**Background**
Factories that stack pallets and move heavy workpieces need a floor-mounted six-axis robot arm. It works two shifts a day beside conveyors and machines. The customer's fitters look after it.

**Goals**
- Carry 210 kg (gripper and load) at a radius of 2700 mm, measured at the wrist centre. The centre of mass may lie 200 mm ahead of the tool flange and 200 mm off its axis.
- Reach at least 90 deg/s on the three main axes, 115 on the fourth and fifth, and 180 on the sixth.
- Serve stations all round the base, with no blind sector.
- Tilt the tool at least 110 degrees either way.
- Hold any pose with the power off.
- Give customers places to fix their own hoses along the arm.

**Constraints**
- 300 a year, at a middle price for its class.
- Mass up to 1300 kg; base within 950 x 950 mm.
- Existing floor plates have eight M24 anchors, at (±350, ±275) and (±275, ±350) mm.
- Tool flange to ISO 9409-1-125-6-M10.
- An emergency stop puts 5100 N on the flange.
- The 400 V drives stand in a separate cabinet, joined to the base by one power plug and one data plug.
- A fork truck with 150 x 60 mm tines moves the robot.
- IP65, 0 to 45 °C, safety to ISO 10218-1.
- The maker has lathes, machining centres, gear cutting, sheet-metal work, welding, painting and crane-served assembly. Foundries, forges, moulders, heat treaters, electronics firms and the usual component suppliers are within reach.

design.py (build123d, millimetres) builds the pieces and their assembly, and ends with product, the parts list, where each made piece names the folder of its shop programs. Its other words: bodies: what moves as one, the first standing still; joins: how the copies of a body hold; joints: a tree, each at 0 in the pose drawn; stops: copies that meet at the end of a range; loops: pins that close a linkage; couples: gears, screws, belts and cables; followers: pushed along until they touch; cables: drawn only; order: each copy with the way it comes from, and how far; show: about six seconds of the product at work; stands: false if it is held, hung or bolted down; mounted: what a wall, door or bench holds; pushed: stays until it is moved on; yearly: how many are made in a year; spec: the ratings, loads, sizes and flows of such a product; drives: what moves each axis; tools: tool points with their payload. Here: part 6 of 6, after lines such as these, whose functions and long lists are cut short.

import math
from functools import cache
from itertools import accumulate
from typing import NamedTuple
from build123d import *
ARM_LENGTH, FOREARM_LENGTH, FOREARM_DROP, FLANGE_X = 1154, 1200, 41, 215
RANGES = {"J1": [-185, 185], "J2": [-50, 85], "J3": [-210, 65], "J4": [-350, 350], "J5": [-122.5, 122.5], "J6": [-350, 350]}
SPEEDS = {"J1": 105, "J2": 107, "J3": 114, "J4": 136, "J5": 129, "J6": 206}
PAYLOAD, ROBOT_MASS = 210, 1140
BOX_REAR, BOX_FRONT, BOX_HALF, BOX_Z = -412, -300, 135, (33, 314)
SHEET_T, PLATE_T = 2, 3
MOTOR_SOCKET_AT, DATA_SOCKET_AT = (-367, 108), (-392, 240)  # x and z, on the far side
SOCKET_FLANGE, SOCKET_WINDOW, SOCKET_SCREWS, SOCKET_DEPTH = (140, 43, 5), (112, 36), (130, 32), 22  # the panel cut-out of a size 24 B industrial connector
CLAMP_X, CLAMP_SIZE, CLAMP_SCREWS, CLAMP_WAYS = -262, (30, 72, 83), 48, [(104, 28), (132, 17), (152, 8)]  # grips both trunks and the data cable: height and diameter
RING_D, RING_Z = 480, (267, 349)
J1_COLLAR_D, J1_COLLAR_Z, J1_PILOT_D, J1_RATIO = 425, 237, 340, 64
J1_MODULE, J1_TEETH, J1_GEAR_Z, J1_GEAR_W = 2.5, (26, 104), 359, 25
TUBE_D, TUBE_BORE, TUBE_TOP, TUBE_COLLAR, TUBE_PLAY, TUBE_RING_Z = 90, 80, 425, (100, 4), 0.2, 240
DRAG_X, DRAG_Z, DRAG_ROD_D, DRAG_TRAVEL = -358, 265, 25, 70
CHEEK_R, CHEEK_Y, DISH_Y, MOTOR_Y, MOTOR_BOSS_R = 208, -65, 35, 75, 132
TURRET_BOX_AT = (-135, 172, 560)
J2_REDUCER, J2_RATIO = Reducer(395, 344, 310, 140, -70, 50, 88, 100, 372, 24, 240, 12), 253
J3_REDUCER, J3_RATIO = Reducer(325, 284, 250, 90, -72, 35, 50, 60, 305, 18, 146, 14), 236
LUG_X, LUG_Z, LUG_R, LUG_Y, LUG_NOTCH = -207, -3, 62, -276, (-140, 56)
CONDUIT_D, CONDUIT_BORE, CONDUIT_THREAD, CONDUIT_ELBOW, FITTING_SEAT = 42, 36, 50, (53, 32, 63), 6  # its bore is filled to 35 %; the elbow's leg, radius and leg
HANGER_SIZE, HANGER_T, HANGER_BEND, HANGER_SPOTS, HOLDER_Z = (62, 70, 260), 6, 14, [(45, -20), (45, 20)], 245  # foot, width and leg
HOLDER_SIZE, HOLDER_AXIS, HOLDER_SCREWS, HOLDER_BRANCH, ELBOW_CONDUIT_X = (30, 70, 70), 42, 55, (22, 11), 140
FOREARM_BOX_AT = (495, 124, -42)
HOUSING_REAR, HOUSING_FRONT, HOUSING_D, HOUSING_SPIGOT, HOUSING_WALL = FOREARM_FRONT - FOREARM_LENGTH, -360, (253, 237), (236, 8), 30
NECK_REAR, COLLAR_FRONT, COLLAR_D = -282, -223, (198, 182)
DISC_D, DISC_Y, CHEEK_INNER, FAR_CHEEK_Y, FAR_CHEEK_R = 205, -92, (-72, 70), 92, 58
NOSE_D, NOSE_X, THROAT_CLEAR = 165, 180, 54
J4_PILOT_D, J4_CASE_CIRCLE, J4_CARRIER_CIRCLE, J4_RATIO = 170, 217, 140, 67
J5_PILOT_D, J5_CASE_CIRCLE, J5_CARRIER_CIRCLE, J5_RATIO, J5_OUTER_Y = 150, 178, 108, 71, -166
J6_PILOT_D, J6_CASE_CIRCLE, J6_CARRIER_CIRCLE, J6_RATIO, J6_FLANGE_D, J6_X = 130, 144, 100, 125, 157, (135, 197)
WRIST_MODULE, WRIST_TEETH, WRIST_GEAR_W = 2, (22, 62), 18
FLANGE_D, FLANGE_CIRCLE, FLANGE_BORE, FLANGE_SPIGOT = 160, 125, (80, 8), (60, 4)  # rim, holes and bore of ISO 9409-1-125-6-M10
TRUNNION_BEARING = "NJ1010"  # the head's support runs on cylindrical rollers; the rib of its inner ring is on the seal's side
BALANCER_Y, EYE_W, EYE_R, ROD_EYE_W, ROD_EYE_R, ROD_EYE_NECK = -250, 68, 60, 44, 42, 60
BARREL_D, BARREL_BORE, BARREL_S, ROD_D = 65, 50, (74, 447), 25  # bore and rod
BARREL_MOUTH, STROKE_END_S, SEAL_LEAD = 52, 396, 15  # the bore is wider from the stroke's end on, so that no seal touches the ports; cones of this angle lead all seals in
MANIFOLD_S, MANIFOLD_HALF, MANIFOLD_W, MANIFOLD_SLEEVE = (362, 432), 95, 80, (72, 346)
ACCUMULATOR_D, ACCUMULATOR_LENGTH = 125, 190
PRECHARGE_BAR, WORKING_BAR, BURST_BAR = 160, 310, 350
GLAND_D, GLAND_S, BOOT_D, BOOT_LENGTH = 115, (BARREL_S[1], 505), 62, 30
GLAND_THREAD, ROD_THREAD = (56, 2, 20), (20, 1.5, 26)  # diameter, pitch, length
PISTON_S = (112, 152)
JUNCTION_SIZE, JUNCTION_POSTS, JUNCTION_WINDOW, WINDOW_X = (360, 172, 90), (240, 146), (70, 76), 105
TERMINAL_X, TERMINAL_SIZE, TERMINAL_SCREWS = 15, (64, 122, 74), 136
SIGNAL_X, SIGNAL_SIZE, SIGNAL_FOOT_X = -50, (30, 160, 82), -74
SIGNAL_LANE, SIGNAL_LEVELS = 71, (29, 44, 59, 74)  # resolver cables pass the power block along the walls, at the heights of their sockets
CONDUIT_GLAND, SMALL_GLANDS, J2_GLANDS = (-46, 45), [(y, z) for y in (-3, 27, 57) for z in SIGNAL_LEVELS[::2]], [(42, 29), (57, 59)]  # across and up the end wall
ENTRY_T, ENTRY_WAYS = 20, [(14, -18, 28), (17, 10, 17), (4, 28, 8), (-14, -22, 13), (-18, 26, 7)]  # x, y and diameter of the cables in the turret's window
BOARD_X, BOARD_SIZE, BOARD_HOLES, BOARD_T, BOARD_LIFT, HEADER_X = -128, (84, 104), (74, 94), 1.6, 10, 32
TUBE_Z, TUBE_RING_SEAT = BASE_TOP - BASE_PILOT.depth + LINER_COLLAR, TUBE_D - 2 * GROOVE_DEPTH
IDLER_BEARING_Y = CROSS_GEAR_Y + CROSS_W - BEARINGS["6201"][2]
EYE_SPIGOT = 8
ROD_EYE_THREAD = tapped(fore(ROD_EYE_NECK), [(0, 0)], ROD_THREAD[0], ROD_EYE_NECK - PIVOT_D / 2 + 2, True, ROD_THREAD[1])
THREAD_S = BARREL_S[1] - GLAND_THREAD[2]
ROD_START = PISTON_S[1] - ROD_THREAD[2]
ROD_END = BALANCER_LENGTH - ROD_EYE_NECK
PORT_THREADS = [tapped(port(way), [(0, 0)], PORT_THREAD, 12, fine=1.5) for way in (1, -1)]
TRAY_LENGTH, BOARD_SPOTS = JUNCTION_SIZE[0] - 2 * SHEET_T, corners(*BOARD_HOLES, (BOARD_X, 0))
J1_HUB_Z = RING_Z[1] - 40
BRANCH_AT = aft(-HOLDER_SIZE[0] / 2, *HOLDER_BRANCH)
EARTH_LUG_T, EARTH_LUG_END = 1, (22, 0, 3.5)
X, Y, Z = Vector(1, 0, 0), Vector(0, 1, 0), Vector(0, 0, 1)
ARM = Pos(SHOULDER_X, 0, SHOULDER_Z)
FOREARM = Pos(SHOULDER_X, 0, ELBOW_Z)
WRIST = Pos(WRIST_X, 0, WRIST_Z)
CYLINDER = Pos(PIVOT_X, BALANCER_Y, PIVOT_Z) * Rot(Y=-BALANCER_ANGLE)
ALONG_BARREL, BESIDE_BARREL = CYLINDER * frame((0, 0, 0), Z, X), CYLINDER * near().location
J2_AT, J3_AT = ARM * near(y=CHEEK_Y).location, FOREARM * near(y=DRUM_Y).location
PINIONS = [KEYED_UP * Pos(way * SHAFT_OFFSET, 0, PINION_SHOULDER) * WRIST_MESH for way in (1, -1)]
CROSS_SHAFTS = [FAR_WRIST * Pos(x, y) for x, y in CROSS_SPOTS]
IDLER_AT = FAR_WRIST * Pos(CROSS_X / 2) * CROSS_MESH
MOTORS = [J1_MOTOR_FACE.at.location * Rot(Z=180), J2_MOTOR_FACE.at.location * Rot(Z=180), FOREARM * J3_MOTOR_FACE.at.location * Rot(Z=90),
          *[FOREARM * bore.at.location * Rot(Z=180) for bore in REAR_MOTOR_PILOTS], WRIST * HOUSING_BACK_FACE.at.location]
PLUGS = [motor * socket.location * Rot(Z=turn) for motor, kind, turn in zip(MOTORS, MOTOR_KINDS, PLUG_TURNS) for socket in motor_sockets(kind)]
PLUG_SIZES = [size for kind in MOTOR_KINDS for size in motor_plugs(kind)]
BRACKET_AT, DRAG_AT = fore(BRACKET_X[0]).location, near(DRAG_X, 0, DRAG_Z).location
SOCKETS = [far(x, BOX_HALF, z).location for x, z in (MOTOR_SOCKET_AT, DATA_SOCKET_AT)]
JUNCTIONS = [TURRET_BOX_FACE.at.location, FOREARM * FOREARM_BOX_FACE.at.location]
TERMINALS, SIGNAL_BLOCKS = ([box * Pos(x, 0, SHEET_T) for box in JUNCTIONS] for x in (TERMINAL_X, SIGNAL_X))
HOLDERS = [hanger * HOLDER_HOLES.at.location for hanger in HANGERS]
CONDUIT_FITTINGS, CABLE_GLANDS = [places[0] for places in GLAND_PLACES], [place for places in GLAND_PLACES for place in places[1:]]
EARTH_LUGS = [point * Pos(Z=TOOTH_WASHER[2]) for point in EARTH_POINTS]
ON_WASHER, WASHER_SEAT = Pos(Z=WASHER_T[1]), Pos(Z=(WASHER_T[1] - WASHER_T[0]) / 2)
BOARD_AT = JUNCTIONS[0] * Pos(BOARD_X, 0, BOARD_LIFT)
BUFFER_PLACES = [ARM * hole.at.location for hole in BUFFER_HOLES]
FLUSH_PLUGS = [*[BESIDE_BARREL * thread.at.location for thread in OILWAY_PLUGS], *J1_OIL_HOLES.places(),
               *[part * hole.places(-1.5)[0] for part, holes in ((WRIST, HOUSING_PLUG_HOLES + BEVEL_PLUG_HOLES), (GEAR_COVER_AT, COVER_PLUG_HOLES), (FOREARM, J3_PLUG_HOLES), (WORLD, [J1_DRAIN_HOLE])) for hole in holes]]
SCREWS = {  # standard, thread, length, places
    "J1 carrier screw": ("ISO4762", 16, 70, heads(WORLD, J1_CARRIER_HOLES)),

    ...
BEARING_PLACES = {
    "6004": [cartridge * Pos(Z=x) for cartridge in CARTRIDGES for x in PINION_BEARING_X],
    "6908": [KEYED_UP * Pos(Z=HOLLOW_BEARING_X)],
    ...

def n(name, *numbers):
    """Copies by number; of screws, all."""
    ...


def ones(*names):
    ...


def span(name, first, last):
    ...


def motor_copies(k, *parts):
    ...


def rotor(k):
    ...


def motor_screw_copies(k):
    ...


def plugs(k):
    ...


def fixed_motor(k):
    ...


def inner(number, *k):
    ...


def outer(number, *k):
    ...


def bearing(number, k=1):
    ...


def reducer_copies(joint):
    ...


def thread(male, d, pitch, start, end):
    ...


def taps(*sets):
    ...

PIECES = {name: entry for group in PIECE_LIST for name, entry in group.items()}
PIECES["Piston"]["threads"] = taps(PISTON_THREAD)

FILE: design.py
PIECES["Piston rod"]["threads"] = [thread(True, *ROD_THREAD[:2], ROD_START, PISTON_S[1] - 4), thread(True, *ROD_THREAD[:2], ROD_END + 4, ROD_END + ROD_THREAD[2])]
PIECES["Rod eye"]["threads"] = taps(ROD_EYE_THREAD)
PIECES["Barrel"]["threads"] = [thread(False, *GLAND_THREAD[:2], THREAD_S, BARREL_S[1])]
PIECES["Gland"]["threads"] = [thread(True, *GLAND_THREAD[:2], THREAD_S, GLAND_S[0] - 4)]


def junction_copies(k):
    glands = range(1, 3) if k == 1 else range(3, 9)
    return {"tray": n("Junction tray", k), "blank end": n("Blank end", k), "gland plate": n("Turret gland plate" if k == 1 else "Forearm gland plate"),
            "posts": span("Lid post", 4 * k - 3, 4 * k), "blocks": n("Terminal block", k) + n("Signal block", k), "block screws": span("Terminal screw", 4 * k - 3, 4 * k),
            "washers": n("Small gland washer", *[g + 1 for g in glands]) + n("Large gland washer", k),
            "glands": n("Cable gland", *glands) + n("Conduit elbow" if k == 1 else "Conduit fitting"), "nuts": n("Small locknut", *[g + 1 for g in glands]) + n("Large locknut", k),
            "gasket": n("Lid gasket", k), "lid": n("Box lid", k), "lid washers": span("Lid washer", 4 * k - 3, 4 * k), "lid screws": span("Lid screw", 4 * k - 3, 4 * k),
            "tray earth": earth_copies(k + 2), "lid earth": n("Earth stud", k) + earth_copies(k + 4)[:2] + n("Earth nut", k)}


def earth_copies(k):
    return [f"{name}-{k}" for name in ("Tooth washer", "Earth lug", "Earth screw")]


def hanger_copies(k):
    return {"bracket": n("Conduit bracket", k), "screws": n("Conduit bracket screw", 2 * k - 1, 2 * k),
            "holder": n("Conduit holder", k - 1) if k > 1 else n("Branch holder"), "holder screws": n("Holder screw", 2 * k - 1, 2 * k)}


def pinion_copies(k):
    """What turns with the motor of J4 (k = 1) or of J5."""
    ends = (2 * k - 1, 2 * k)
    return (n(f"J{k + 3} pinion") + [f"{name}-{k}" for name in ("Connecting shaft", "Pinion key", "Pinion circlip")] + inner("6004", *ends) + rotor(k + 3)
            + [copy for part in ("hub", "screw", "spider", "spigot", "pin") for copy in n(f"Coupling {part}", *ends)])


def bevel_copies(k):
    return [f"{name}-{k}" for name in ("J6 bevel gear", "Bevel washer", "Bevel screw")]


TURRET_JUNCTION, FOREARM_JUNCTION = junction_copies(1), junction_copies(2)
BODIES = {
    "base": ones("Base"),
    "drag stop": ones("Drag stop") + n("Stop bush", 1, 2),
    "turret": ones("Turret", "J1 case", "J1 case screw", "Stop finger", "Tube seal", "J2 buffer", "J2 case", "J2 case screw", "Rear pin", "Rear keeper", "Rear keeper screw", "Resolver board", "Board screw")
    + ones("J1 case seal", "J2 case seal", "Pin screw", "Cable entry", "Finger pin", "J2 stop block", "J2 stop screw", "Pivot bearing inner") + n("Stop dowel", 1, 2)
    + span("J2 case washer", 1, J2_REDUCER.case_screws) + fixed_motor(1) + fixed_motor(2) + span("Standoff", 1, 4) + n("Oilway plug", 3, 4, 13) + n("Oil plug", 3, 4) + sum(TURRET_JUNCTION.values(), []),
    "J1 input": ones("Centre gear", "J1 input", "Centre gear screw"),
    "J1 rotor": rotor(1) + ones("J1 pinion") + n("Hub screw", 1),
    "J2 rotor": ones("J2 input shaft", "J2 input", "Input key") + n("Hub screw", 2) + rotor(2),
    "lower arm": ones("Lower arm", "J2 carrier", "J2 carrier screw", "J3 carrier", "J3 carrier screw", "Shoulder cover", "Shoulder cover screw", "Oval keeper", "Oval keeper screw")
    + ones("Rod pin", "J2 rear buffer") + n("J3 buffer", 1, 2) + n("Grommet", 1, 2) + span("Blanking screw", 1, 4) + n("Pivot bearing inner", 2) + earth_copies(2)
    + sum([*hanger_copies(1).values(), *hanger_copies(2).values()], []),
    "cylinder": ones("Barrel", "Rear eye", "Manifold", "Gland", "Rod boot", "Gauge", "Fill valve", "Bursting plug", "Pivot bearing outer", "Bore seal", "Back-up ring", "Guide band", "Breather") + n("Accumulator", 1, 2) + n("Oilway plug", 1, 2) + n("Rod seal", 1, 2),
    "piston": ones("Piston rod", "Piston", "Rod eye") + n("Pivot bearing outer", 2) + n("Piston seal", 1, 2),
    "forearm": ones("Forearm", "J3 case", "J3 case screw", "Stop block", "Stop block screw", "Small cable ring", "Large cable ring", "Cable ring screw", "Gear housing", "Gear housing screw", "J4 case", "J4 case screw")
    + ones("J3 case seal", "J3 oil cover", "Oil cover ring", "J3 input seal", "J4 case seal", "Cartridge screw") + n("Oilway plug", 5, 6, 11, 12) + n("Stop dowel", 3, 4)
    + span("Cartridge washer", 1, 4) + [copy for name in ("Pinion cartridge", "Cartridge ring", "Pinion seal") for copy in n(name, 1, 2)]
    + [copy for k in (3, 4, 5, 6) for copy in fixed_motor(k)] + outer("6004", 1, 2, 3, 4) + outer("6908") + n("Dowel", 1, 2) + span("Blanking screw", 5, 13) + sum([*FOREARM_JUNCTION.values(), *hanger_copies(3).values()], []),
    "J3 rotor": ones("J3 input shaft", "J3 input") + n("Input key", 2) + n("Hub screw", 3) + rotor(3),
    "J4 rotor": pinion_copies(1),
    "J4 input": ones("J4 wheel", "J4 input", "J4 wheel screw"),
    "J5 rotor": pinion_copies(2),
    "hollow shaft": ones("Hollow shaft", "J5 wheel", "J5 bevel pinion", "Hollow shaft circlip") + n("Hollow shaft key", 1, 2) + inner("6908") + inner("6010") + outer("6003", 5),
    "J6 rotor": ones("Inner shaft", "Bevel key") + bevel_copies(1) + inner("6003", 5) + rotor(6),
    "neck": ones("Neck", "J4 carrier", "J4 carrier screw", "J5 carrier", "J5 carrier screw", "Oil plug", "Neck circlip", "Trunnion seal") + n("Oilway plug", 7, 8) + outer("6010") + outer(TRUNNION_BEARING),
    "J5 input": ones("J5 input", "J5 bevel wheel", "J5 bevel washer", "J5 bevel screw"),
    "head": ones("Head", "J5 case", "J5 case screw", "Wrist cover", "Wrist cover screw", "Gear cover", "Gear cover screw", "Sleeve screw", "Idler pin", "J6 case", "J6 case screw")
    + ones("J5 case seal", "J6 case seal") + n("Cross sleeve", 1, 2) + n("Sleeve ring", 1, 2) + n("Oilway plug", 9, 10) + n("Oil plug", 2) + inner(TRUNNION_BEARING) + outer("6003", 1, 2, 3, 4) + inner("6201"),
    "first cross shaft": ones("Cross gear") + bevel_copies(2) + n("Bevel key", 2) + inner("6003", 1, 2),
    "idler": ones("Idler") + outer("6201"),
    "second cross shaft": n("Cross gear", 2) + bevel_copies(3) + n("Bevel key", 3) + inner("6003", 3, 4),
    "J6 input": ones("J6 input") + bevel_copies(4),
    "flange": ones("Tool flange", "J6 carrier", "Flange screw"),
}


def pressed(hosts, guests):
    return [[guest, host, "press"] for host in hosts for guest in guests]


# The liquid gasket under the gear cover, between gear housing and forearm, and on the carriers' faces is no join here
JOINS = [
    *[[*box["tray"], *box[end], "weld"] for box in (TURRET_JUNCTION, FOREARM_JUNCTION) for end in ("blank end", "gland plate")],  # TIG, water-tight
    ["Junction tray-1", "Turret-1", "glue"], ["Junction tray-2", "Forearm-1", "glue"],  # a bead of sealant; the posts hold them
    ["Barrel-1", "Rear eye-1", "weld"], ["Barrel-1", "Manifold-1", "weld"],  # MIG, oil-tight: a butt weld at the eye, fillets at the manifold
    ["Rod boot-1", "Gland-1", "glue"],
    *[[gear, shaft, "glue"] for gear, shaft in zip(ones("J5 bevel pinion", "J5 bevel wheel") + span("J6 bevel gear", 1, 4),  # keyed, and bedded in retaining compound
                                                  ones("Hollow shaft", "J5 input", "Inner shaft") + n("Cross gear", 1, 2) + n("J6 input"))],
    *pressed(n("Turret"), ones("Tube seal", "Cable entry")), *pressed(n("Lower arm"), n("Grommet", 1, 2)),
    *pressed(n("J3 oil cover"), ones("Forearm", "J3 input seal")), *pressed(n("J2 case"), n("Stop dowel", 1, 2)),
    *pressed(n("Forearm"), n("Dowel", 1, 2) + n("Stop dowel", 3, 4)), *pressed(n("Rear eye"), n("Pivot bearing outer")), *pressed(n("Rod eye"), n("Pivot bearing outer", 2)), *pressed(n("Junction tray"), span("Standoff", 1, 4)),
    *[[f"Earth stud-{k}", f"Box lid-{k}", "press"] for k in (1, 2)],  # self-clinching, so that metal alone carries the lug
    ["Pivot bearing inner-1", "Rear pin-1", "glue"], ["Pivot bearing inner-2", "Rod pin-1", "glue"],  # retaining compound
    *pressed(n("J1 case"), n("Finger pin")), *pressed(n("Stop bracket"), n("J1 buffer", 1, 2)), *pressed(n("Drag stop"), n("Stop bush", 1, 2)),
    *[join for k in (1, 2) for join in (*pressed(n("Pinion cartridge", k), n("Pinion seal", k)),
                                        *pressed(n("Connecting shaft", k), n("Coupling spigot", 2 * k - 1, 2 * k) + n("Coupling pin", 2 * k - 1, 2 * k)))],
    *[[f"Coupling pin-{k}", f"Coupling spigot-{k}", "press"] for k in range(1, 5)],
    *pressed(n("Gear housing"), outer("6908")), *pressed(n("J4 pinion"), inner("6004", 1, 2)), *pressed(n("J5 pinion"), inner("6004", 3, 4)),
    *pressed(n("Hollow shaft"), n("J5 wheel") + inner("6908")), *pressed(n("J5 bevel pinion"), inner("6010")),
    *pressed(n("Inner shaft"), inner("6003", 5)), *pressed(n("Neck"), outer("6010") + outer(TRUNNION_BEARING) + n("Trunnion seal")),
    *pressed(n("Cross gear"), inner("6003", 1, 2)), *pressed(n("Cross gear", 2), inner("6003", 3, 4)),
    *pressed(n("Idler pin"), n("Head")), *pressed(n("Idler"), outer("6201")),
    *[[ring, seat, "glue"] for ring, seat in zip(outer("6004", 1, 3) + outer("6003", 1, 3, 5) + inner("6201") + inner(TRUNNION_BEARING),  # the slip rings of the locating bearings and of the head's support are bedded in retaining compound
                                                n("Pinion cartridge", 1, 2) + n("Cross sleeve", 1, 2) + ones("J5 bevel pinion", "Idler pin", "Cross sleeve"))],
]


def spot(place, x=0, y=0, z=0):
    return [round(v, 3) for v in (place * Pos(x, y, z)).position]


def way_of(place, x=0, y=0, z=1):
    return [round(v, 6) for v in (place * Pos(x, y, z)).position - place.position]


def hinge(name, on, moves, at, axis):
    return {"name": name, "type": "hinge", "on": on, "moves": moves, "at": at, "axis": list(axis), **({"range": RANGES[name]} if name in RANGES else {})}


ALONG_ROD = way_of(ALONG_BARREL)
JOINTS = [
    hinge("J1", "base", "turret", [0, 0, sum(RING_Z) / 2], Z),
    hinge("J2", "turret", "lower arm", spot(J2_AT), Y),
    hinge("J3", "lower arm", "forearm", spot(J3_AT), Y),
    hinge("J4", "forearm", "neck", spot(WRIST, (HOUSING_FRONT + NECK_REAR) / 2), X),
    hinge("J5", "neck", "head", spot(WRIST, y=DISC_Y), Y),
    hinge("J6", "head", "flange", spot(WRIST, NOSE_X - 15), X),
    hinge("J1 input", "turret", "J1 input", [0, 0, J1_HUB_Z + 15], Z),
    hinge("J1 rotor", "turret", "J1 rotor", spot(MOTORS[0], z=15), Z),
    hinge("J2 rotor", "turret", "J2 rotor", spot(MOTORS[1], z=15), Y),
    hinge("J3 rotor", "forearm", "J3 rotor", spot(MOTORS[2], z=15), Y),
    hinge("J4 input", "forearm", "J4 input", spot(WRIST, HOUSING_FRONT + 20), X),
    hinge("J4 rotor", "forearm", "J4 rotor", spot(BEARING_PLACES["6004"][0]), X),
    hinge("J5 input", "head", "J5 input", spot(WRIST, y=DISC_Y), Y),
    hinge("hollow shaft", "forearm", "hollow shaft", spot(BEARING_PLACES["6908"][0], z=6), X),
    hinge("J5 rotor", "forearm", "J5 rotor", spot(BEARING_PLACES["6004"][2]), X),
    hinge("J6 input", "head", "J6 input", spot(WRIST, J6_X[0] + 15), X),
    hinge("second cross shaft", "head", "second cross shaft", spot(CROSS_SHAFTS[1], z=FAR_CHEEK_Y), Y),
    hinge("idler", "head", "idler", spot(IDLER_AT, z=IDLER_BEARING_Y + 5), Y),
    hinge("first cross shaft", "head", "first cross shaft", spot(CROSS_SHAFTS[0], z=FAR_CHEEK_Y), Y),
    hinge("J6 rotor", "forearm", "J6 rotor", spot(MOTORS[5], z=15), X),
    {"name": "drag stop", "type": "slide", "on": "base", "moves": "drag stop", "at": spot(DRAG_AT), "axis": list(Y), "range": [-DRAG_TRAVEL, DRAG_TRAVEL]},
    hinge("cylinder", "turret", "cylinder", spot(CYLINDER), Y),
    {"name": "piston", "type": "slide", "on": "cylinder", "moves": "piston", "at": spot(ALONG_BARREL, z=sum(PISTON_S) / 2), "axis": ALONG_ROD, "range": [BARREL_S[0] + EYE_SPIGOT - PISTON_S[0], STROKE_END_S - PISTON_S[1]]},
]


def couple(follows, drive, ratio, follower, driver, unit=False):
    return {"follows": follows, "drive": drive, "ratio": ratio, "between": [follower, driver], **({"unit": True} if unit else {})}


COUPLES = [
    couple("J1 input", "J1", -J1_RATIO, "J1 input-1", "J1 carrier-1", True),
    couple("J1 rotor", "J1 input", -J1_TEETH[1] / J1_TEETH[0], "J1 pinion-1", "Centre gear-1"),
    couple("J2 rotor", "J2", J2_RATIO, "J2 input-1", "J2 carrier-1", True),
    couple("J3 rotor", "J3", -J3_RATIO, "J3 input-1", "J3 carrier-1", True),
    couple("J4 input", "J4", J4_RATIO, "J4 input-1", "J4 carrier-1", True),
    couple("J4 rotor", "J4 input", -WRIST_TEETH[1] / WRIST_TEETH[0], "J4 pinion-1", "J4 wheel-1"),
    couple("J5 input", "J5", -J5_RATIO - 1, "J5 input-1", "J5 carrier-1", True),
    couple("hollow shaft", "J5 input", -1, "J5 bevel pinion-1", "J5 bevel wheel-1"),
    couple("J5 rotor", "hollow shaft", -WRIST_TEETH[1] / WRIST_TEETH[0], "J5 pinion-1", "J5 wheel-1"),
    couple("J6 input", "J6", J6_RATIO, "J6 input-1", "J6 carrier-1", True),
    couple("second cross shaft", "J6 input", -1, "J6 bevel gear-3", "J6 bevel gear-4"),
    couple("idler", "second cross shaft", -1, "Idler-1", "Cross gear-2"),
    couple("first cross shaft", "idler", -1, "Cross gear-1", "Idler-1"),
    couple("J6 rotor", "first cross shaft", 1, "J6 bevel gear-1", "J6 bevel gear-2"),
]
TORQUES = {"J1": (4900, 12000), "J2": (6880, 17500), "J3": (5000, 12500), "J4": (1450, 3600), "J5": (1450, 3600), "J6": (850, 2000)}
DRIVES = [{"joint": joint, "by": motor_copies(k, "stator", "rotor"), "rated": rated, "peak": peak, "speed": SPEEDS[joint], "brake": True, **({"with": f"J{k - 1}"} if k > 4 else {})}
          for k, (joint, (rated, peak)) in enumerate(TORQUES.items(), 1)]


def put(copies, way=None, travel=150):
    return {"put": copies, **({"from": list(way), "travel": travel} if way else {})}


def group(name, way, travel, first, *steps):
    """Built aside, then brought in."""
    return [{"group": name, "steps": [put(first), *steps]}, put([f"@{name}"], way, travel)]


def motor_steps(k, way, travel, *fittings):
    seal, plugged = put(motor_copies(k, "seal"), -way, 70), put(plugs(k), way_of(PLUGS[2 * k - 1]), 12)
    return [*group(f"motor {k}", way, travel, motor_copies(k) + rotor(k), seal, plugged, *fittings), put(motor_screw_copies(k), way, 60)]


def junction_steps(k, parts, *fittings):
    outward = way_of(JUNCTIONS[k - 1], 1, 0, 0)
    return [*group(f"junction box {k}", Y, 120, parts["tray"], put(parts["blank end"], -Vector(outward), 10), put(parts["gland plate"], outward, 10),
                   put(parts["washers"], outward, 10), put(parts["glands"], outward, 30), put(parts["nuts"], -Vector(outward), 12), *fittings),
            put(parts["posts"], Y, 100), put(parts["blocks"], Y, 100), put(parts["block screws"], Y, 100), *in_turn(parts["tray earth"], Y, 100), put(parts["gasket"], Y, 20),
            *group(f"lid {k}", Y, 30, parts["lid"], put(parts["lid earth"][:1], Y, 30), *in_turn(parts["lid earth"][1:], -Y, 20)),
            put(parts["lid washers"], Y, 10), put(parts["lid screws"], Y, 30)]


def hub_screw(k, name="Hub screw"):
    return put(n(name, k), way_of(SCREWS[name][3][k - 1]), 15)


def key_way(place):
    return way_of(place, 1, 0, 0)


def in_turn(copies, way, travel):
    return [put([copy], way, travel) for copy in copies]


def cross_shaft_steps(k):
    return [*group(f"cross shaft {k}", Y, 120, n("Cross sleeve", k), put(n("Sleeve ring", k), -Y, 60), put(bearing("6003", 2 * k - 1), -Y, 20), put(bearing("6003", 2 * k), Y, 20), put(n("Cross gear", k), Y, 120),
                   put(n("Bevel key", k + 1), X, 10), *in_turn(bevel_copies(k + 1), -Y, 30)), put(span("Sleeve screw", 4 * k - 3, 4 * k), Y, 50)]


def cartridge_steps(k):
    return group(f"cartridge {k}", -X, 100, n(f"J{k + 3} pinion"), put(bearing("6004", 2 * k - 1), -X, 120), put(n("Pinion cartridge", k), -X, 120), put(bearing("6004", 2 * k), -X, 70),
                 *in_turn(n("Pinion circlip", k) + n("Pinion seal", k), -X, 60), put(n("Cartridge ring", k), -X, 100), put(n("Pinion key", k), key_way(PINIONS[k - 1]), 10),
                 put(n("Coupling hub", 2 * k), -X, 40), hub_screw(2 * k, "Coupling screw"))


def connecting_steps(k):
    ends = [step for end, way in ((2 * k - 1, -X), (2 * k, X)) for step in in_turn(n("Coupling spigot", end) + n("Coupling spider", end), way, 40)]
    return [*group(f"connecting shaft {k}", -X, 1000, n("Connecting shaft", k), *ends, put(n("Coupling pin", 2 * k - 1, 2 * k), key_way(PINIONS[k - 1]), 40)),
            *motor_steps(k + 3, -X, 70, put(n("Coupling hub", 2 * k - 1), X, 40), hub_screw(2 * k - 1, "Coupling screw"))]


def plug_steps(*numbers):
    return [put(n("Oilway plug", k), way_of(FLUSH_PLUGS[k - 1]), 20) for k in numbers]


def earth_steps(k, way):
    return in_turn(earth_copies(k), way, 20)


def hanger_steps(k):
    parts, outward = hanger_copies(k), way_of(HOLDERS[k - 1])
    return [*group(f"conduit bracket {k}", Y, 40, parts["bracket"], put(parts["holder"], outward, 20), put(parts["holder screws"], outward, 90)), put(parts["screws"], Y, 30)]


BACK_ALONG_ROD = -Vector(ALONG_ROD)
ORDER = [
    *group("pedestal", Z, 100, n("Turret"), put(n("Tube seal"), -Z, 80),
           *group("J1 reducer", -Z, 80, reducer_copies("J1"), put(n("J1 case seal"), Z, 20), put(n("Centre gear"), Z, 30), put(n("Centre gear screw"), Z, 50), put(n("Stop finger"), X, 50), put(n("Finger pin"), Y, 70)),
           put(n("J1 case screw"), -Z, 130), *group("guide tube", -Z, 260, n("Guide tube"), put(n("Tube ring"), Z, 200), put(n("Tube liner"), -Z, 230)), put(n("Base"), -Z, 70), put(n("J1 carrier screw"), -Z, 100),
           put(n("Cable clamp"), -Z, 170), put(n("Clamp screw"), -Z, 170)),
    put(n("Oilway plug", 3, 4), Z, 400), *plug_steps(13), put(n("Oil plug", 3, 4), Y, 20),
    *motor_steps(1, Z, 450, put(n("J1 pinion"), -Z, 70), hub_screw(1)), put(n("J2 buffer"), X, 20),
    *group("lower arm", -Y, 200, n("Lower arm"), *[put([copy], way_of(place), 20) for copy, place in zip(n("J3 buffer", 1, 2) + n("J2 rear buffer"), BUFFER_PLACES)],
           *group("J2 reducer", Y, 70, reducer_copies("J2"), put(n("Stop dowel", 1, 2), -Y, 70), put(n("J2 stop block"), -Y, 50), put(n("J2 stop screw"), -Y, 80)), put(n("J2 carrier screw"), Y, 200), put(n("Grommet", 1, 2), Y, 30),
           put(n("J2 case seal"), Y, 90), put(span("Blanking screw", 1, 4), Y, 20), *earth_steps(2, Y)),
    put(span("J2 case washer", 1, J2_REDUCER.case_screws), Y, 150), put(n("J2 case screw"), Y, 150),
    *motor_steps(2, Y, 150, put(n("J2 input shaft"), -Y, 70), hub_screw(2), put(n("Input key"), X, 10)),
    *group("forearm", Y, 90, n("Forearm"), put(span("Blanking screw", 10, 13), -Y, 100), *plug_steps(11, 12), *group("J3 reducer", -Y, 100, reducer_copies("J3"), put(n("J3 case seal"), Y, 90)),
           put(n("J3 case screw"), -Y, 80), put(n("Stop dowel", 3, 4), -Y, 40), put(n("Stop block"), -Y, 40), put(n("Stop block screw"), -Y, 80),
           put(n("Dowel", 1, 2), X, 30), put(span("Blanking screw", 5, 7), Y, 20), put(span("Blanking screw", 8, 9), -X, 20)),
    put(n("J3 carrier screw"), Y, 300), *group("J3 oil cover", Y, 130, n("J3 oil cover"), put(ones("Oil cover ring", "J3 input seal"), -Y, 20)),
    # the wrist's gearbox is shut on the bench: the 6908 is pressed in from behind by both rings, and each pinion is turned into mesh by itself
    *group("wrist", X, 360, n("Neck"), put(bearing(TRUNNION_BEARING), Y, 30), put(n("Trunnion seal"), Y, 20), put(n("Oil plug"), -Y, 20), *plug_steps(7, 8),
           *group("wrist shafts", -X, 300, n("Hollow shaft"), put(n("Hollow shaft key", 2), Z, 10), put(n("J5 bevel pinion"), X, 40), put(bearing("6003", 5), X, 30), put(bearing("6010"), -X, 400),
                  put(n("Inner shaft"), -X, 450), put(n("Bevel key"), Z, 5), *in_turn(bevel_copies(1), X, 30)), put(n("Neck circlip"), -X, 400),
           put(reducer_copies("J4"), -X, 200), put(n("J4 case seal"), -X, 120), put(n("J4 carrier screw"), -X, 120), put(n("J4 wheel"), -X, 100), put(n("J4 wheel screw"), -X, 40),
           put(n("Hollow shaft key"), Z, 10), put(n("J5 wheel"), -X, 70), put(n("Gear housing"), -X, 100), put(n("J4 case screw"), X, 100), *plug_steps(5, 6),
           put(bearing("6908"), -X, 40), put(n("Hollow shaft circlip"), -X, 30), *cartridge_steps(1), *cartridge_steps(2),
           put(span("Cartridge washer", 1, 4), -X, 120), put(n("Cartridge screw"), -X, 120), *motor_steps(6, -X, 110)),
    put(n("Gear housing screw"), X, 200), *connecting_steps(1), *connecting_steps(2),
    *motor_steps(3, Y, 200, put(n("J3 input shaft"), -Y, 70), hub_screw(3), put(n("Input key", 2), X, 10)),
    # the head goes on last, so that it stands in the way of no driver
    put(n("Head"), X, 200), *cross_shaft_steps(1), *cross_shaft_steps(2), put(n("Idler pin"), Y, 40), *group("idler", Y, 30, n("Idler"), put(bearing("6201"), Y, 20)),
    put(n("Gear cover"), Y, 40), put(n("Gear cover screw"), Y, 60), *plug_steps(9, 10),
    *group("J5 reducer", -Y, 90, reducer_copies("J5"), put(n("J5 case seal"), Y, 70), *in_turn(ones("J5 bevel wheel", "J5 bevel washer", "J5 bevel screw"), Y, 40)), put(n("J5 carrier screw"), -Y, 140), put(n("J5 case screw"), -Y, 110),
    put(n("Wrist cover"), -Y, 30), *[put(n("Wrist cover screw", k + 1), way_of(place), 30) for k, place in enumerate(SCREWS["Wrist cover screw"][3])],
    *group("J6 reducer", X, 90, reducer_copies("J6"), put(n("J6 case seal"), -X, 70), *in_turn(bevel_copies(4), -X, 30)), put(n("J6 case screw"), X, 40), put(n("Tool flange"), X, 20), put(n("Flange screw"), X, 40),
    put(n("Oil plug", 2), -Y, 20),
    {"group": "balancer", "steps": [
        put(n("Barrel")), put(n("Manifold"), ALONG_ROD, 100), put(n("Rear eye"), BACK_ALONG_ROD, 20), put(ones("Pivot bearing inner", "Pivot bearing outer"), -Y, 70),
        *group("piston", ALONG_ROD, 360, n("Piston rod"), put(n("Piston"), BACK_ALONG_ROD, 50), put(n("Piston seal", 1), BACK_ALONG_ROD, 20), put(n("Piston seal", 2), ALONG_ROD, 450)),
        *group("gland", ALONG_ROD, 180, n("Gland"), *in_turn(ones("Back-up ring", "Bore seal"), BACK_ALONG_ROD, 25), put(n("Guide band"), ALONG_ROD, 60), put(n("Rod seal", 1), ALONG_ROD, 40), put(n("Rod seal", 2), ALONG_ROD, 20)),
        put(n("Rod boot"), ALONG_ROD, 80), put(n("Rod eye"), ALONG_ROD, 40), put(n("Pivot bearing inner", 2) + n("Pivot bearing outer", 2), -Y, 60),
        *plug_steps(1, 2), put(ones("Gauge", "Bursting plug"), Y, 20), put(n("Fill valve"), -Y, 20),
        *[put(n("Accumulator", k + 1), way_of(BESIDE_BARREL * hole.at.location), 20) for k, hole in enumerate(PORT_THREADS)]]},
    {"put": ["@balancer"], "path": [list(BACK_ALONG_ROD * 120), list(-Y * 300)]},

    put(ones("Rear pin", "Rod pin"), -Y, 180), put(n("Pin screw"), -X, 60), put(n("Breather"), Y, 15), put(ones("Rear keeper", "Oval keeper"), -Y, 40), put(ones("Rear keeper screw", "Oval keeper screw"), -Y, 40),
    put(n("Box plate"), -X, 120), put(span("Box post", 1, 4), -X, 30), *earth_steps(1, -X),
    *group("J1 stop", -X, 80, n("Stop bracket"), put(n("J1 buffer"), Y, 20), put(n("J1 buffer", 2), -Y, 20), *group("slider", X, 90, n("Drag stop"), put(n("Stop bush"), -Y, 30), put(n("Stop bush", 2), Y, 30)),
           put(n("Stop rod"), Y, 260), put(n("Stop rod screw"), -X, 30)), put(n("Bracket screw"), -X, 110),
    *group("connector box", -X, 150, n("Connector box"), put(n("Small gland washer"), Y, 10), put(ones("Motor socket", "Data socket"), Y, 30), put(n("Socket screw"), Y, 30),
           put(n("Small locknut") + span("Socket nut", 1, 4), -Y, 12)), put(n("Box screw"), -X, 20),
    put(n("Cable entry"), Y, 30), *junction_steps(1, TURRET_JUNCTION, put(span("Standoff", 1, 4), -Y, 20), put(n("Resolver board"), Y, 80), put(n("Board screw"), Y, 80)), *junction_steps(2, FOREARM_JUNCTION),
    *hanger_steps(1), *hanger_steps(2), *hanger_steps(3),
    put(n("Shoulder cover"), -Y, 250), put(n("Shoulder cover screw"), -Y, 30), put(ones("Small cable ring", "Large cable ring"), -Y, 30), put(n("Cable ring screw"), -Y, 30),
]


def cable(d, finish, *runs):
    """Each run is a body and the corners of the cable's way on it; between two runs the cable hangs free."""
    through = []
    for body, *points in runs:
        points = [Vector(point) for point in points]
        ways = [(b - a).normalized() for a, b in zip(points, points[1:])]
        stations = [(points[0], ways[0])]
        for corner, before, after in zip(points[1:], ways, ways[1:]):
            reach = BEND_RADIUS * d * math.tan(math.radians(before.get_angle(after)) / 2)
            stations += [(corner - before * reach, before), (corner + after * reach, after)]
        through += [[body, [round(v, 2) for v in at], [round(v, 4) for v in way]] for at, way in [*stations, (points[-1], ways[-1])]]
    return {"d": d, "finish": finish, "through": through}


def in_box(k, x, y, z):
    return spot(JUNCTIONS[k], x, y, z)


def on_forearm(*points):
    return [spot(FOREARM, *point) for point in points]


def from_terminals(k, x, y, d):
    """From the power block, over and down to the window."""
    z = BEND_RADIUS * d + SHEET_T
    return [in_box(k, TERMINAL_FACE, y, z), in_box(k, x, y, z), in_box(k, x, y, 0)]


def from_lane(k, side, level):
    """From a socket of the signal block, along the wall past the power block."""
    return [in_box(k, along, side * SIGNAL_LANE, SIGNAL_LEVELS[level]) for along in (SIGNAL_X + SIGNAL_SIZE[0] / 2, TERMINAL_FACE + 16)]


def from_signals(k, side, level, x, y):
    """From the signal block down to the window."""
    return [*from_lane(k, side, level), in_box(k, x, y, SIGNAL_LEVELS[level]), in_box(k, x, y, 0)]


def from_gland(k, straight, lane=None):
    """From the power block, or by a lane from the signal block, out through a gland."""
    way_in = [*lane, spot(CABLE_GLANDS[k], z=-55)] if lane else [spot(CABLE_GLANDS[k], z=TERMINAL_FACE - GLAND_FACE)]
    return [*way_in, spot(CABLE_GLANDS[k], z=straight)]


def conduit_cores(k, body, side):
    """What the conduit brings into a box: its power cores, and apart from them its resolver cables."""
    mouth, y, z = GLAND_FACE - 8, -side * CONDUIT_GLAND[0], CONDUIT_GLAND[1]
    return [cable(20, POWER, (body, *[in_box(k, x, y - side * 7, z) for x in (mouth, TERMINAL_FACE)])),
            cable(14, SIGNAL, (body, *from_lane(k, side, 1), *[in_box(k, x, y + side * 11, z) for x in (JUNCTION_POSTS[0] / 2 - 15, mouth)]))]


def on_holder(k, *runs):
    return [spot(HOLDERS[k], run, 0, HOLDER_AXIS) for run in runs]


def crown(a, b, y, share):
    """A short level run at the top of the bow between two places."""
    a, b = (Vector(x, y, z) for x, _, z in (a, b))
    return [a + (b - a) * share + (b - a).normalized() * run for run in (-10, 10)]


def to_plug(k, straight):
    size = PLUG_SIZES[k - 1]
    return [spot(PLUGS[k - 1], size.length + run, 0, size.axis) for run in (straight, 0)]


def to_lug(k, straight):
    return [spot(EARTH_LUGS[k], EARTH_LUG_END[0] + run, *EARTH_LUG_END[1:]) for run in (straight, 0)]


def slack_loop(z, x, y):
    """From the clamp, round under the pedestal, and up into the guide tube."""
    low = z - LOOP_DROP
    return [(-190, 0, z), (-80, -150, low), (215, -150, low), (215, 70, low), (x, y, low), (x, y, TUBE_Z)]


def to_window(x, y, way):
    """From a place in the top of the guide tube to a way in the turret's cable entry."""
    return [(x, y, TUBE_TOP + 10), in_box(0, *way, y - TURRET_BOX_AT[1])]


BEND_RADIUS, LOOP_DROP, TERMINAL_FACE, GLAND_FACE = 3.2, 48, TERMINAL_X + TERMINAL_SIZE[0] / 2, TRAY_LENGTH / 2 + PLATE_T
POWER, SIGNAL = "black rubber", "dark grey plastic"
(SOCKET_X, _), (DATA_X, DATA_Z) = MOTOR_SOCKET_AT, DATA_SOCKET_AT
(TRUNK_Z, TRUNK_D), (WRIST_TRUNK_Z, WRIST_TRUNK_D), (DATA_CLAMP_Z, DATA_D) = CLAMP_WAYS
SOCKET_Y, EARTH = BOX_HALF - SOCKET_DEPTH, "green plastic"
TRUNK, WRIST_TRUNK, DATA, J1_POWER, J1_SIGNAL = ((WINDOW_X + x, y) for x, y, _ in ENTRY_WAYS)
ELBOW_MOUTH = [spot(CONDUIT_FITTINGS[0] * ON_WASHER, 0, y, CONDUIT_ELBOW[0]) for y in (CONDUIT_ELBOW[1] + FITTING_SEAT, CONDUIT_ELBOW[2])]
LID_LEAD = [(0, -45, SHEET_T + TERMINAL_SIZE[2]), (0, -45, 91), (0, 45, 88), (68, 45, 88)]  # slack, so that the lid can be lifted
HOLDER_END, BRANCH, J2_BOW_Y, J3_BOW_Y = HOLDER_SIZE[0] / 2, HOLDERS[0] * BRANCH_AT.location, 540, 600
# The cabinet, with the mains fuses and the six drives, is left out; its cables end at the two sockets in the base's box.
# Rails: 400 V three-phase from each drive (at rated torque 19, 27 and 21 A for J1 to J3, 72 A for under 2 s; 8 A for J4 to J6, 21 A peak);
#   all are wound for 1.26 N m/A, which is 343 V at 4500 rpm; 24 V 6 A from the cabinet's two brake outputs;
#   24 V 0.3 A for the resolver board, which is fused and makes 3.3 V and the resolvers' 2 V 10 kHz.
# Motors and brakes: from the motor socket by two trunks to the turret's power block; on to J1 and J2 by their own cables of 4 mm2, to J3 to J6 by the conduit and the forearm's block.
#   All cores bear 90 C. The main trunk has 10 mm2 for J2 and 6 mm2 for J1 and J3, which as three circuits at 40 C carry 42 and 30 A (IEC 60204-1);
#   the wrist's trunk has 1.5 mm2 (13 A) and all brakes; the conduit 6 mm2 (22 A) and 1.5 mm2 (10 A).
# Resolvers: in screened cables back the same ways, by the signal blocks and the ribbon to J2 of the board, and from its J1 over RS-485 to the data socket.
# Earth: from the motor socket's earth contact to the hood by its frame; to base, lower arm, both trays with turret and forearm, and both lids
#   by leads on serrated washers, each on a screw or stud of its own; to each motor by its plug.
# The stop buttons of cabinet and pendant take the torque off all drives and drop the 24 V, so that the brakes' springs close.
# Trunks and data cable lie loose for 1.5 m between the clamp in the base and the turret's cable entry: J1 twists them by 125 degrees a metre.
# The loops hang free of the links that they are listed on
CABLES = [
    cable(TRUNK_D, POWER, ("base", (SOCKET_X, SOCKET_Y, TRUNK_Z), (SOCKET_X, 0, TRUNK_Z), *slack_loop(TRUNK_Z, -15, -6)), ("turret", *to_window(-4, -16, TRUNK), in_box(0, *TRUNK, 0))),
    cable(19, POWER, ("turret", *from_terminals(0, *TRUNK, 19))),  # its cores, stripped of the sheath
    cable(WRIST_TRUNK_D, POWER, ("base", (SOCKET_X, SOCKET_Y, WRIST_TRUNK_Z), (SOCKET_X, 0, WRIST_TRUNK_Z), *slack_loop(WRIST_TRUNK_Z, 13, 4)),
          ("turret", *to_window(2, 14, WRIST_TRUNK), *from_terminals(0, *WRIST_TRUNK, WRIST_TRUNK_D)[1::-1])),
    cable(DATA_D, SIGNAL, ("base", spot(SOCKETS[1] * ON_WASHER, z=-9), (DATA_X, 0, DATA_Z), (DATA_X, 0, DATA_CLAMP_Z), *slack_loop(DATA_CLAMP_Z, 14, 24)),
          ("turret", *to_window(-14, 26, DATA), *from_signals(0, 1, 3, *DATA)[2::-1])),
    cable(13, POWER, ("turret", *from_terminals(0, *J1_POWER, 13)[:2], in_box(0, *J1_POWER, -60), *to_plug(1, 60))),
    cable(7, SIGNAL, ("turret", *from_signals(0, 1, 1, *J1_SIGNAL)[:3], in_box(0, *J1_SIGNAL, -70), *to_plug(2, 44))),
    cable(13, POWER, ("turret", *from_gland(0, 62), *to_plug(3, 84))),
    cable(7, SIGNAL, ("turret", *from_gland(1, 50, from_lane(0, 1, 2)), *to_plug(4, 100))),
    # the conduit bows beside the J2 motor, runs up inside the arm between two holders, and bows over the J3 motor's end to the third;
    # the bows are 0.95 and 1.1 m long, and through both ranges keep 30 mm clear and a radius of 135 mm
    cable(CONDUIT_D, "black plastic", ("turret", *ELBOW_MOUTH), ("lower arm", *crown(ELBOW_MOUTH[1], *on_holder(0, 0), J2_BOW_Y, 0.47)),
          ("lower arm", *on_holder(0, HOLDER_END, -HOLDER_Z - 135), *on_holder(1, -HOLDER_Z - 135, HOLDER_END)),
          ("lower arm", *crown(*on_holder(1, 0), *on_holder(2, 0), J3_BOW_Y, 0.6)),
          ("forearm", *on_holder(2, HOLDER_END, FOREARM_BOX_AT[1] + CONDUIT_GLAND[1] - MOTOR_Y - HOLDER_Z), spot(CONDUIT_FITTINGS[1] * ON_WASHER, z=FITTING_SEAT))),
    *conduit_cores(0, "turret", -1), *conduit_cores(1, "forearm", 1),
    cable(13, POWER, ("forearm", *from_gland(3, 60), *to_plug(5, 70))),
    cable(7, SIGNAL, ("forearm", *from_gland(5, 70, from_lane(1, -1, 3)), *to_plug(6, 90))),
    cable(11, POWER, ("forearm", *from_gland(2, 75), *on_forearm((130, 128, -106), (-122, 128, -106)), *to_plug(7, 150))),
    cable(7, SIGNAL, ("forearm", *from_gland(7, 75, from_lane(1, -1, 2)), *on_forearm((130, 146, -106), (-118, 146, -106)), *to_plug(8, 200))),
    cable(11, POWER, ("forearm", *from_gland(4, 65), *on_forearm((150, 92, -114), (-160, 92, -139)), *to_plug(9, 70))),
    cable(7, SIGNAL, ("forearm", *from_gland(6, 45, from_lane(1, -1, 0)), *on_forearm((190, 110, -128), (-160, 110, -122)), *to_plug(10, 100))),
    cable(11, POWER, ("forearm", *from_terminals(1, WINDOW_X, 15, 11)[:2], *to_plug(11, 101))),
    cable(7, SIGNAL, ("forearm", *from_signals(1, -1, 1, WINDOW_X, -13)[:3], *to_plug(12, 60))),
    cable(4.5, EARTH, ("base", (SOCKET_X, SOCKET_Y, 66), (SOCKET_X, 0, 66), *to_lug(0, 30))),
    cable(4.5, EARTH, ("lower arm", spot(BRANCH, z=12), spot(BRANCH, z=170), *to_lug(1, 30))),
    *[cable(4.5, EARTH, (body, *to_lug(k + 2, 34))) for k, body in enumerate(("turret", "forearm"))],
    *[cable(4.5, EARTH, (body, *[in_box(k, *point) for point in LID_LEAD], *to_lug(k + 4, 60))) for k, body in enumerate(("turret", "forearm"))],
    *[cable(d, finish, ("turret", spot(SIGNAL_BLOCKS[0], -SIGNAL_SIZE[0] / 2, y, 44), spot(BOARD_AT, HEADER_X, y, 36), spot(BOARD_AT, HEADER_X, y, BOARD_T))) for d, finish, y in ((1.2, "grey plastic", 0), (4, SIGNAL, -24))],
]

SHOW = [
    {"move": {"J1": 60, "J2": 35, "J3": 5, "J5": 50}, "seconds": 1},
    {"move": {"J2": 52, "J3": 0, "J5": 38, "J6": 90}, "seconds": 0.8},
    {"move": {"J2": 5, "J3": -10, "J5": 95}, "seconds": 1},
    {"move": {"J1": -130, "J2": -20, "J3": -15, "J4": 180, "J5": -35, "J6": -90}, "seconds": 2.5},
    {"move": {"J2": 25, "J3": -20, "J5": -85}, "seconds": 0.8},
    {"move": {"J1": 0, "J2": 0, "J3": 0, "J4": 0, "J5": 0, "J6": 0}, "seconds": 1.9},
]

product = {
    "name": "Six-axis handling robot, 210 kg, 2700 mm",
    "yearly": 300,
    "pieces": PIECES,
    "bodies": BODIES,
    "joins": JOINS,
    "joints": JOINTS,
    "stops": [{"joint": "piston", "at": end, "between": ["Piston-1", other]} for end, other in zip(JOINTS[-1]["range"], ("Rear eye-1", "Gland-1"))]
    + [{"joint": "drag stop", "at": way * DRAG_TRAVEL, "between": ["Drag stop-1", f"J1 buffer-{k}"]} for k, way in ((1, -1), (2, 1))],
    "followers": [{"joint": "drag stop", "between": ["Drag stop-1", "Stop finger-1"], "pushed": True}],
    "loops": [{"between": ["piston", "lower arm"], "at": spot(ARM, LUG_X, BALANCER_Y, LUG_Z), "axis": list(Y)}],
    "couples": COUPLES,
    "drives": DRIVES,
    "tools": [{"on": "Tool flange-1", "at": spot(WRIST, FLANGE_X), "payload_kg": PAYLOAD}],
    "cables": CABLES,
    "order": ORDER,
    "show": SHOW,
    "stands": False,
    "mounted": ["Base-1"],
    "spec": {"grams": ROBOT_MASS * 1000, "volts": 400, "ip": 65, "mates": [["Tool flange-1", f"PCD {FLANGE_CIRCLE}"]],
             "loads": [{"on": "Tool flange-1", "newtons": 5100, "way": list(-Z), "at": spot(WRIST, FLANGE_X)}, {"in": "Barrel-1", "bar": WORKING_BAR}],
             "flows": [{"of": "hydraulic oil", "bar": WORKING_BAR, "in": spot(ALONG_BARREL, (BARREL_BORE + ROD_D) / 4, 0, MANIFOLD_S[0]), "out": spot(BESIDE_BARREL * hole.at.location, z=ACCUMULATOR_LENGTH / 2), "bore": 6}
                       for hole in PORT_THREADS]},
}
